Subject: Outdoor terminals for plug-in bushings

Hello,

We run rural 24 kV networks. Many of our transformers and switches have plug-in bushings, but the line arrives as a bare overhead dropper. We need a plug-in outdoor termination: it goes on the bushing and gives us an open-air terminal for the dropper's lug. We expect to buy 4,000 a year.

Ratings are 24 kV, 250 A, 50 Hz, with 6.25 kA for one second. It must withstand 55 kV for a minute and 125 kV impulse. Pollution is medium, so we want 20 mm of creepage per kV, 480 mm in all, from live metal to the lower end. The dropper can pull 500 N sideways (IEC 60137). Outdoor cold reaches -40 °C and the bushing's contact 90 °C.

The bushing is interface A of EN 50180/50181. Its cone is 48 mm long, Ø32.5 at the foot and Ø31 at the tip, on a collar of Ø48.5 whose side is free for 10 mm below the shoulder. The contact takes a Ø7.9 h9 pin, 29 to 33 mm deep from the cone's tip. Our hold-down kit has two upright nylon M8 legs, 90 mm apart, threaded from 20 to 50 mm above that shoulder; their nuts take 1 Nm. Lugs have a Ø13 hole for M12, are 4 to 6 mm thick, and get a nut and a lock nut.

One fitter puts it on by hand from a ladder, with everything dead, so please keep it under 1.8 kg. It must stay within 300 mm in height and 125 mm across, to clear the neighbouring phase and the canopy.

We are aiming at €60 each. You are insulator makers, and we know you have one press free, on one shift. We will pay for one large mould, not two.

Regards,
Network purchasing

The designer's answer:

## What the dropper and the bushing ask

Heights are from the termination's lower edge. The bushing's shoulder then lies at 8 mm and its cone's tip at 56 mm.

- **Side pull.** 500 N at mid-stud, 252 mm up, gives 500 × 244 = 122 Nm at the shoulder. This is the hardest mechanical case.
- **Voltage.** 24/√3 = 13.9 kV to earth in service. No air may stay between cone and socket.
- **Creepage.** 480 mm must fit in 300 mm of height, so sheds are needed.
- **Heat.** The seal on the cone has to work from -40 to 90 °C.
- **Production.** One mould and one shift for 4,000 pieces.

## Rigid outside, soft inside

| Question | Option | Verdict |
|---|---|---|
| Insulator | All rubber round a copper rod | A thicker rod could carry the pull, but the moment would reach the bushing through a soft foot and the Ø7.9 pin. Alone, the pin would see 97,500 Nmm / 48 mm³ = 2,000 MPa. Out. |
| | Porcelain | In this shape about 1.95 kg, over the limit. Firing shrinkage varies, and the metal must be cemented in afterwards. Out. |
| | Cast epoxy | Rigid, about 1.6 kg, and cast directly round the metal. **Chosen.** |
| Seal on the cone | Bare epoxy bore | Cannot follow the cone's tolerance, so it leaves air. Out. |
| | Rubber liner, moulded apart | Needs a second mould and a void-free joint. Out. |
| | Rubber cast into the body | Needs only simple cores and bonds as it cures. **Chosen.** |
| Hard stop | Full ring in the foot | Leaves only 1.45 mm of rubber round the whole collar. Out. |
| | Two ribs | Thin rubber only at the ribs. **Chosen.** |

## Sheds within the height

The body is 235 mm high with a Ø45 core. That leaves 15.5 mm of epoxy over the Ø14 rod and 12.5 mm over the Ø20 collar. Even with an earthed surface, the field at the rod would be 13.9 / (7 × ln(22.5/7)) = 1.7 kV/mm.

Ten sheds stand at a pitch of 15.2 mm. If all were Ø70, the creepage would be about 458 mm at this height. If all were Ø84 it would be ample, but the rims would stand in line only 11 mm apart, and drips could bridge them. I alternate Ø84 and Ø70, so rims of equal size are 26 mm apart. The surface path is then about 521 mm over the flange and 493 mm through the leg holes. Large sheds of Ø80 would leave only about 477 mm through the holes, 3 mm short. The 4 mm more across adds 3.2 mm of path to each, 16 mm in all, and drips fall wider of the small rims.

At the throat above the barrel, the side pull gives 500 × 177 = 88 Nm. On a Ø45 section (8,950 mm³) that is 10 MPa nominal and about 18 MPa at the R3.5 fillet, low for a resin that bears some 100 MPa in bending.

## Standing on the bushing

Two ribs, 28 mm wide, sit square to the line of the legs. Their steps, Ø43.5 across, land on the collar's shoulder. Each overlaps it by about 2.5 mm, or some 74 mm². The legs hold the body down through two Ø8.2 holes in a Ø110 × 10 flange, whose faces lie 27 and 37 mm above the shoulder, within the legs' thread. At 1 Nm each nut gives about 1 / (0.2 × 0.008) = 625 N.

Across the legs, the step's lever is only 23 mm. If step and legs took the whole moment, the step would carry 122 / 0.023 = 5.3 kN (72 MPa) and each leg half of that, too much for nylon M8. The cone, cuff and pin share the load. I estimate 2.5 to 3.5 kN on the step and 1.25 to 1.8 kN in each leg, still to be tested. Even so, 1.8 kN puts 49 MPa on an M8 thread (36.6 mm²), which leaves damp or warm nylon almost no margin, and a broken leg can let a live line go. Before release the buyer must agree to stronger legs and nuts that still insulate, and tests must prove them with a margin for the full 2.65 kN plus the lift of hot rubber, and the rib steps for 5.3 kN. The flange's root has still to be worked out: 2.65 kN, 10 mm out from the barrel, bends it with 26.5 Nm. If the R1.5 fillet can't bear that, flange and fillet must grow.

## Rubber that has somewhere to go

The bore is 1.6 mm smaller than the cone, 0.8 mm a side. The wall is 6.3 mm at the ribs and about 10 mm between them at the waist. With a soft 20 Shore A silicone, a fitter can push it on greased, and the nuts draw it home.

Rubber hardly compresses, so the cone displaces about π × 31 × 0.8 × 46 = 3.6 cm³. The socket's floor is dished, from 0.5 mm at its rim to 4 mm at the bore, and takes about half of this as it flattens on the shoulder. A dome rises 8 mm above the cone's tip and takes the rest. It also gives part of the room that warm rubber needs: 70 cm³ × 0.074 % × 70 K = 3.6 cm³ more at 90 °C. A conductive coat on the dome keeps the field out of its air. Below, a Ø48.1 cuff seals on the Ø48.5 collar.

## The current path

One copper piece with the collar and stud on it would need Ø20 bar, 243 mm long: 0.68 kg. A Ø14 rod needs 0.28 kg, plus a small brass terminal with a harder thread. At €60 a unit, I split it.

- **Rod:** 154 mm², 1.6 A/mm². Its shoulder stops 1 mm above the cone's tip, and the pin reaches 32 mm into the cone.
- **Pin:** 49 mm², 5.1 A/mm², fixed by the interface. A one-second fault heats it by about 95 K from cold. From 90 °C it ends near 210 °C, under tin's melting point of 232 °C.
- **Joint:** an M10 × 1 spigot, screwed home and soldered with tin-silver. Brazing would soften the stud.
- **Lug seat:** the collar stands 2 mm proud of the resin, so the nuts clamp metal on metal. The lug bears on 150 mm², 1.7 A/mm².

## How each piece is made

| Piece | Material | Process | What it asks of the shape |
|---|---|---|---|
| Body | Cast epoxy, mineral filled | Pressure gelation round the stem, post-cure | Split through the axis; tapered sheds; a hollow that draws downward; loose pins for the flange holes |
| Socket liner | Silicone, 20 Shore A | Poured under vacuum into the cooled body; dome coated | A level top at the skirt's edge; a bore that draws on the cone's taper |
| Conductor | Copper ETP | Drawn bar, turned at both ends; pin tinned | The rod stays at bar size |
| Terminal | Brass CW617N | Turned in two chuckings; stud and seat tinned | Room under the tap; a solder vent; a knurl, rolled and drawn plain |

With 12 minutes in the mould and about 8 for handling, 4,000 bodies take some 1,330 hours. One shift gives some 1,700 a year, so one cavity is enough. The liner cures overnight at room temperature, so about 20 cores cover a day's output.

Bought in: copper and brass bar, resin, silicone, solder. The hold-down kit and lug nuts are added on site.

## Order of assembly

1. Screw the terminal onto the conductor hot, with solder on the thread, until solder shows at the vent. Wash, tin the ends, and blast the rest.
2. Stand this stem in the mould's core, close the mould on the collar, and inject the resin.
3. Post-cure, trim, clear the flange holes and give them a lead-in from below.
4. Blast and prime the cold hollow, set the socket core over the pin, and pour the silicone. Draw the core and coat the dome.
5. Test every unit for withstand and partial discharge.

## Check against the brief

- **Height and width:** met; 267 mm over the stud (limit 300), 110 mm over the flange (limit 125).
- **Mass:** met; epoxy 1.2 kg, metal 0.32 kg, rubber 0.08 kg, about 1.6 kg (limit 1.8).
- **Creepage:** met; about 521 mm over the flange and 493 mm through the leg holes.
- **55 kV and 125 kV:** to be tested.
- **250 A:** sections are ample; temperature rise to be tested.
- **6.25 kA, one second:** to be tested; by calculation the pin, the smallest section on the path, stays below tin's melting point.
- **500 N side pull:** **missed with the nylon legs**, which it leaves almost no margin. The material and size of stronger legs and nuts that still insulate have to be worked out with the buyer; the model doesn't have them. Legs, rib steps and flange root are the weak spots, to be tested on first samples, and the body will tilt by about a degree. That is 0.8 mm at the cone's tip, all of the rubber's squeeze there, so the new legs must also be stiff enough to keep the seal tight and the pin straight.
- **-40 to 90 °C:** to be tested. Hot rubber may lift the body by about 0.5 mm against the legs. In hard frost the cuff may lose its pressure at the loosest fit, and the gap under the floor may discharge during an earth fault. So the dome needs more room and the cuff more grip than 0.4 mm; the field in the gap must be worked out at 24 kV to earth, and the floor reshaped if it is too high.
- **Cone, pin, legs and lugs:** met on size. With a 6 mm lug and two 10.8 mm nuts, 27.6 mm of the 30 mm stud is used. Small pockets at the cone's foot and beside the ribs stay out of the rubber's reach, and the grease must fill them.
- **Fitting by hand:** to be tested; I estimate 150 to 250 N to come within half a millimetre of home.
- **4,000 a year, one mould, one shift:** met on the hours above.
- **€60:** not costed. The single-cavity mould, the poured liner and the split stem serve it.

There is no earthed screen. That keeps the piece simple, but it must never be touched live.

design.py (build123d, millimetres) builds the pieces and their assembly, and ends with product, the parts list, where each made piece names the folder of its shop programs. Its other words: joins: how the copies of a body hold; order: each copy with the way it comes from, and how far; stands: false if it is held, hung or bolted down; mounted: what a wall, door or bench holds; in_place: wound, tied or threaded where it sits; yearly: how many are made in a year; spec: the ratings, loads, sizes and flows of such a product; tools: tool points with their payload; tolerances: datums, sizes and fits that matter, by piece.

FILE: design.py
"""Plug-in outdoor termination for an interface A bushing, 24 kV, 250 A."""
from math import radians, sin, tan

from build123d import *


# Body: skirt, flange and barrel
BODY_H = 235
BARREL_D, BARREL_H, SHOULDER_R, THROAT_R = 70, 75, 8, 3.5
SKIRT_H, SKIRT_END_D, SKIRT_R = 35, 68, 2
FLANGE_D, FLANGE_T, FLANGE_R = 110, 10, 1.5
FLANGE_Z = SKIRT_H + FLANGE_T
HOLE_D, HOLE_PITCH = 8.2, 90
HOLE_SINK_D, HOLE_LEAD_D = 10, 9.5
HOLES = [(0, side * HOLE_PITCH / 2, FLANGE_Z) for side in (-1, 1)]
SEAM_W, SEAM_H = 0.6, 0.2  # where the mould splits

# Body: core and sheds
CORE_D, BOSS_R = 45, 3.5
SHEDS, LOW_SHED_Z, TOP_SHED_Z = 10, 87, 224
SHED_PITCH = (TOP_SHED_Z - LOW_SHED_Z) / (SHEDS - 1)
LARGE_SHED, SMALL_SHED = (84, 12), (70, 17)  # diameter, slope of both faces
RIM_R, ROOT_R = 2, 2.5

# The bushing that the socket fits: outer cone, interface A of EN 50180 and EN 50181
CONE_TIP_D, CONE_FOOT_D, CONE_L, CONE_COLLAR_D = 31, 32.5, 48, 48.5

# Two ribs inside the skirt, square to the legs, stand on the bushing's collar and bear the line's side pull
RIB_W, RIB_DRAFT = 28, 0.5
SEAT_D, SEAT_Z, SEAT_ROOT_R = 43.5, 8, 1.2  # their steps are the hard stop, on the collar's shoulder
GUIDE_D = 51  # below the steps they back the cuff closely against the collar's side
TIP_Z = SEAT_Z + CONE_L

# Socket liner
CONE_GRIP, CUFF_GRIP = 1.6, 0.4  # the rubber is so much smaller across than what it seals on
DISH_H, DISH_RIM_H = 4, 0.5  # the rubber that the cone displaces fills the dished floor and lies flat on the shoulder
DOME_H, DOME_R = 8, 5.5  # room over the cone's tip for warm rubber to swell into, screened by a conductive coat
MOUTH_R, CORNER_R = 1, 0.5
LINER_H, NECK_D, NECK_R = 76, 20, 1
CUFF_D, CUFF_H = 56, 14
WAIST_D, WAIST_Z, WAIST_H = 50, 24, 34
LINER_DRAFT, LINER_R = 1, 8

# Terminal
STUD_D, STUD_PITCH, STUD_L, STUD_CHAMFER = 12, 1.75, 30, 1.2  # ISO metric M12, for the line's lug
THREAD_L, STUD_ROOT_R = 27, 0.5
COLLAR_D, COLLAR_L, COLLAR_PROUD = 20, 21, 2  # the lug bears on metal, clear of the resin
COLLAR_Z = BODY_H + COLLAR_PROUD - COLLAR_L
SEAT_EDGE_R, BURIED_EDGE_R = 0.5, 1.5  # live edges are round
KEY_Z, KEY_R, KEY_DEPTH = 13, 2, 1  # the resin fills this groove and holds against a pull
KNURL_Z, KNURL_L = 2, 8  # holds against the spanner; rolled on the lathe and drawn plain
VENT_D, VENT_Z = 1.5, 16  # air and flux leave here, until the solder fills it

# Conductor
ROD_D, ROD_CHAMFER, ROD_EDGE_R = 14, 0.2, 0.5
SOCKET_H = TIP_Z + 1  # the rod's shoulder stays clear of the cone's tip
ROD_L = COLLAR_Z - SOCKET_H
PIN_D, PIN_L, PIN_ROOT_R = 7.9, 33, 0.5  # contact pin of interface A, measured over its tin
NOSE_D, NOSE_L, NOSE_R = 5, 9, 1

# The conductor's spigot screws into the terminal up to its shoulder
SPIGOT_D, SPIGOT_PITCH, SPIGOT_L, SPIGOT_CHAMFER = 10, 1, 14, 0.7
RELIEF_D, RELIEF_W = 8.6, 2
TAP_DRILL_D, TAP_SINK_D = SPIGOT_D - SPIGOT_PITCH, 10.6
TAP_L = SPIGOT_L + 1.5 * SPIGOT_PITCH
TAP_DRILL_L = TAP_L + 1.5 * SPIGOT_PITCH

UP, DOWN = (Align.CENTER, Align.CENTER, Align.MIN), (Align.CENTER, Align.CENTER, Align.MAX)


def corners(sketch, *points):
    """The sketch's vertices at these points."""
    return [sketch.vertices().sort_by_distance(point)[0] for point in points]


def ribs():
    """The two stepped ribs in the body's foot."""
    lean = tan(radians(RIB_DRAFT))
    root, crest = (GUIDE_D / 2 - SEAT_Z * lean, SEAT_Z), (SEAT_D / 2 - (LINER_H - SEAT_Z) * lean, LINER_H)
    with BuildPart() as part:
        with BuildSketch(Plane.XZ) as section:
            Polygon((GUIDE_D / 2, 0), (BARREL_D / 2, 0), (BARREL_D / 2, LINER_H), crest, (SEAT_D / 2, SEAT_Z), root,
                    align=None)
            fillet(corners(section, root), SEAT_ROOT_R)
        revolve(axis=Axis.Z)
        with BuildSketch(Plane.YZ):
            Trapezoid(RIB_W, LINER_H, 90 + RIB_DRAFT, align=(Align.CENTER, Align.MIN))
        extrude(amount=CUFF_D, both=True, mode=Mode.INTERSECT)
    return part.part


def bell():
    """The hollow in the body's foot, and so the outside of the liner."""
    lean = tan(radians(LINER_DRAFT))
    bends = [(CUFF_D / 2 - CUFF_H * lean, CUFF_H),
             ((WAIST_D + WAIST_H * lean) / 2, WAIST_Z),
             ((WAIST_D - WAIST_H * lean) / 2, WAIST_Z + WAIST_H)]
    neck = (NECK_D / 2, LINER_H)
    with BuildPart() as part:
        with BuildSketch(Plane.XZ) as section:
            Polygon((0, 0), (CUFF_D / 2, 0), *bends, neck, (0, LINER_H), align=None)
            fillet(corners(section, *bends), LINER_R)
            fillet(corners(section, neck), NECK_R)
        revolve(axis=Axis.Z)
        add(ribs(), mode=Mode.SUBTRACT)
    return part.part


def make_socket_liner():
    """Origin: the middle of the mouth."""
    recess = (CONE_COLLAR_D - CUFF_GRIP) / 2
    foot, taper = (CONE_FOOT_D - CONE_GRIP) / 2, (CONE_FOOT_D - CONE_TIP_D) / 2 / CONE_L
    rim, entry = (recess, SEAT_Z + DISH_RIM_H), (foot - DISH_H * taper, SEAT_Z + DISH_H)
    roof = (foot - (CONE_L + DOME_H) * taper, TIP_Z + DOME_H)
    with BuildPart() as liner:
        add(bell())
        with BuildSketch(Plane.XZ) as socket:
            Polygon((0, 0), (recess, 0), rim, entry, roof, (0, TIP_Z + DOME_H), align=None)
            fillet(corners(socket, rim), CORNER_R)
            fillet(corners(socket, entry), MOUTH_R)
            fillet(corners(socket, roof), DOME_R)
        revolve(axis=Axis.Z, mode=Mode.SUBTRACT)
        fillet(liner.faces().sort_by(Axis.Z)[0].inner_wires()[0].edges(), MOUTH_R)
        Hole(ROD_D / 2)
    return liner.part


def collar_and_stud():
    """The outside of the terminal."""
    top = COLLAR_L + STUD_L
    buried, seat = (COLLAR_D / 2, 0), (COLLAR_D / 2, COLLAR_L)
    root, tip = (STUD_D / 2, COLLAR_L), (STUD_D / 2, top)
    with BuildPart() as part:
        with BuildSketch(Plane.XZ) as section:
            Polygon((0, 0), buried, seat, root, tip, (0, top), align=None)
            fillet(corners(section, buried), BURIED_EDGE_R)
            fillet(corners(section, seat), SEAT_EDGE_R)
            fillet(corners(section, root), STUD_ROOT_R)
            chamfer(corners(section, tip), STUD_CHAMFER)
            with Locations((COLLAR_D / 2 - KEY_DEPTH + KEY_R, KEY_Z)):
                Circle(KEY_R, mode=Mode.SUBTRACT)
        revolve(axis=Axis.Z)
    return part.part


def make_terminal():
    """Origin: the middle of the collar's underside."""
    with BuildPart() as terminal:
        add(collar_and_stud())
        with Locations(Rot(180, 0, 0)):
            Hole(TAP_DRILL_D / 2, TAP_DRILL_L)
            CounterSinkHole(SPIGOT_D / 2, TAP_SINK_D / 2, TAP_L, counter_sink_angle=90)
        with BuildSketch(Plane.YZ):
            with Locations((0, VENT_Z)):
                Circle(VENT_D / 2)
        extrude(amount=-COLLAR_D, mode=Mode.SUBTRACT)
    return terminal.part


def make_conductor():
    """Origin: the middle of the shoulder between rod and pin."""
    nose, root = (NOSE_D / 2, -PIN_L), (PIN_D / 2, 0)
    shoulder, top, tip = (ROD_D / 2, 0), (ROD_D / 2, ROD_L), (SPIGOT_D / 2, ROD_L + SPIGOT_L)
    relief = [(RELIEF_D / 2, ROD_L), (RELIEF_D / 2, ROD_L + RELIEF_W), (SPIGOT_D / 2, ROD_L + RELIEF_W)]
    with BuildPart() as conductor:
        with BuildSketch(Plane.XZ) as section:
            Polygon((0, -PIN_L), nose, (PIN_D / 2, NOSE_L - PIN_L), root, shoulder, top, *relief, tip,
                    (0, ROD_L + SPIGOT_L), align=None)
            fillet(corners(section, nose), NOSE_R)
            fillet(corners(section, root), PIN_ROOT_R)
            fillet(corners(section, shoulder), ROD_EDGE_R)
            chamfer(corners(section, top), ROD_CHAMFER)
            chamfer(corners(section, tip), SPIGOT_CHAMFER)
        revolve(axis=Axis.Z)
    return conductor.part


def casting():
    """The body as it leaves the mould."""
    core, barrel, flange = CORE_D / 2, BARREL_D / 2, FLANGE_D / 2
    skirt, shoulder, throat, boss = (SKIRT_END_D / 2, 0), (barrel, BARREL_H), (core, BARREL_H), (core, BODY_H)
    ring = [(barrel, SKIRT_H), (flange, SKIRT_H), (flange, FLANGE_Z), (barrel, FLANGE_Z)]
    with BuildPart() as body:
        with BuildSketch(Plane.XZ) as section:
            Polygon((0, 0), skirt, *ring, shoulder, throat, boss, (0, BODY_H), align=None)
            fillet(corners(section, skirt), SKIRT_R)
            fillet(corners(section, *ring), FLANGE_R)
            fillet(corners(section, shoulder), SHOULDER_R)
            fillet(corners(section, throat), THROAT_R)
            fillet(corners(section, boss), BOSS_R)
            # Sheds, large and small in turn: wedges with round rims and roots
            for i in range(SHEDS):
                d, slope = SMALL_SHED if i % 2 else LARGE_SHED
                z = LOW_SHED_Z + i * SHED_PITCH
                apex = d / 2 - RIM_R + RIM_R / sin(radians(slope))
                half = (apex - core) * tan(radians(slope))
                under, rim, over = (core, z - half), (apex, z), (core, z + half)
                Polygon(under, rim, over, align=None)
                fillet(corners(section, rim), RIM_R)
                fillet(corners(section, under, over), ROOT_R)
        revolve(axis=Axis.Z)
        # Seam and fixing holes in the flange
        with BuildSketch(Plane.XY.offset(FLANGE_Z)):
            SlotOverall(FLANGE_D - 2 * FLANGE_R - SEAM_W, SEAM_W)
        extrude(amount=SEAM_H)
        with Locations(*HOLES):
            Hole(HOLE_D / 2, FLANGE_T)
            Cone(HOLE_D / 2, HOLE_SINK_D / 2, (HOLE_SINK_D - HOLE_D) / 2, align=DOWN, mode=Mode.SUBTRACT)
        # Room of the liner, and of the cast-in rod and terminal
        add(bell(), mode=Mode.SUBTRACT)
        Hole(ROD_D / 2)
        with Locations((0, 0, COLLAR_Z)):
            add(collar_and_stud(), mode=Mode.SUBTRACT)
    return body.part


def make_body():
    """Origin: the middle of the skirt's lower edge."""
    with BuildPart() as body:
        add(casting())
        with Locations(*HOLES), Locations((0, 0, -FLANGE_T)):
            Cone(HOLE_LEAD_D / 2, HOLE_D / 2, (HOLE_LEAD_D - HOLE_D) / 2, align=UP, mode=Mode.SUBTRACT)
    return body.part


if __name__ == "__main__":
    assembly = Compound(children=[
        Location((0, 0, 0)) * make_body(),  # Body-1
        Location((0, 0, 0)) * make_socket_liner(),  # Socket liner-1
        Location((0, 0, SOCKET_H)) * make_conductor(),  # Conductor-1
        Location((0, 0, COLLAR_Z)) * make_terminal(),  # Terminal-1
    ])

product = {
    "name": "Plug-in outdoor termination, interface A, 24 kV, 250 A",
    "yearly": 4000,
    # The loose fitting kit (nylon legs, nylon nuts at 1 Nm, vent rod, grease) goes on at the site
    # Nothing on the flange is earthed: the creepage path runs from the collar to the skirt's lower edge
    "pieces": {
        # Cycloaliphatic outdoor resin with mineral filler
        "Body": {"folder": "body", "material": "cast epoxy", "finish": "#a83214 plastic"},
        # Cold-curing two-part silicone of 20 Shore A, cast into the cooled body, so that it keeps its core's size
        "Socket liner": {"folder": "socket_liner", "material": "silicone", "finish": "dark grey rubber"},
        # Hard-drawn; the rod is bare and the pin tinned
        "Conductor": {"folder": "conductor", "material": "copper ETP", "finish": "copper",
                      "threads": [{"male": True, "d": SPIGOT_D, "pitch": SPIGOT_PITCH,
                                   "from": [0, 0, ROD_L + SPIGOT_L], "to": [0, 0, ROD_L + RELIEF_W]}]},
        # Half-hard; tinned only where it stands out of the resin
        "Terminal": {"folder": "terminal", "material": "brass CW617N", "finish": "tin",
                     "threads": [{"male": True, "d": STUD_D, "pitch": STUD_PITCH,
                                  "from": [0, 0, COLLAR_L + STUD_L], "to": [0, 0, COLLAR_L + STUD_L - THREAD_L]},
                                 {"male": False, "d": SPIGOT_D, "pitch": SPIGOT_PITCH,
                                  "from": [0, 0, 0], "to": [0, 0, TAP_L]}]},
    },
    "joins": [
        ["Terminal-1", "Conductor-1", "solder"],  # screwed home with tin-silver at 260 C, which leaves the stud hard
        ["Body-1", "Terminal-1", "overmould"],
        ["Body-1", "Conductor-1", "overmould"],
        ["Socket liner-1", "Body-1", "overmould"],  # the silicone is cast on the primed resin and rod, and bonds as it cures
        ["Socket liner-1", "Conductor-1", "overmould"],
    ],
    "order": [
        {"put": ["Conductor-1"]},
        {"put": ["Terminal-1"], "from": [0, 0, 1], "travel": 2 * SPIGOT_L},  # screwed on
        {"put": ["Body-1"], "in_place": "poured"},  # injected under pressure round these two
        {"put": ["Socket liner-1"], "in_place": "poured"},
    ],
    "stands": False,
    "mounted": ["Body-1", "Socket liner-1"],  # on the bushing's collar, hold-down legs and cone
    "tolerances": {
        "Body": {"datums": [[(SEAT_D + CONE_COLLAR_D) / 4, 0, SEAT_Z], [ROD_D / 2, 0, BODY_H / 2]],
                 "features": [{"at": [x, y, z - FLANGE_T / 2], "size": "H12", "position": 0.2} for x, y, z in HOLES]},
        "Conductor": {"general": "ISO 2768-mK", "datums": [[ROD_D / 2, 0, ROD_L / 2], [(ROD_D + PIN_D) / 4, 0, 0]],
                      "features": [{"at": [PIN_D / 2, 0, -PIN_L / 2], "size": "h9", "position": 0.1, "ra": 0.8}]},
    },
    "spec": {
        "size": [FLANGE_D, FLANGE_D, BODY_H + COLLAR_PROUD + STUD_L],
        "mates": [["Socket liner-1", "elbow A", [0, 0, SEAT_Z], [0, 0, 1]],  # a straight socket of that size
                  ["Terminal-1", f"stud M{STUD_D}"], ["Body-1", f"holes {HOLE_PITCH}"]],
        "swap": {"pull": [0, 0, 1], "grip": "Body-1", "release": "nuts of the hold-down legs", "live": False, "tools": True},
        "volts": 24000, "amps": 250, "hz": 50, "ka": 6.25, "bil_kv": 125, "watts_lost": 3, "grams": 1560,
        "use": "outdoor", "celsius": [-40, 90],
        # The line's side pull on the stud: cantilever load of IEC 60137
        "loads": [{"on": "Terminal-1", "newtons": 500, "way": [1, 0, 0], "at": [0, 0, BODY_H + COLLAR_PROUD + STUD_L / 2]}],
    },
}
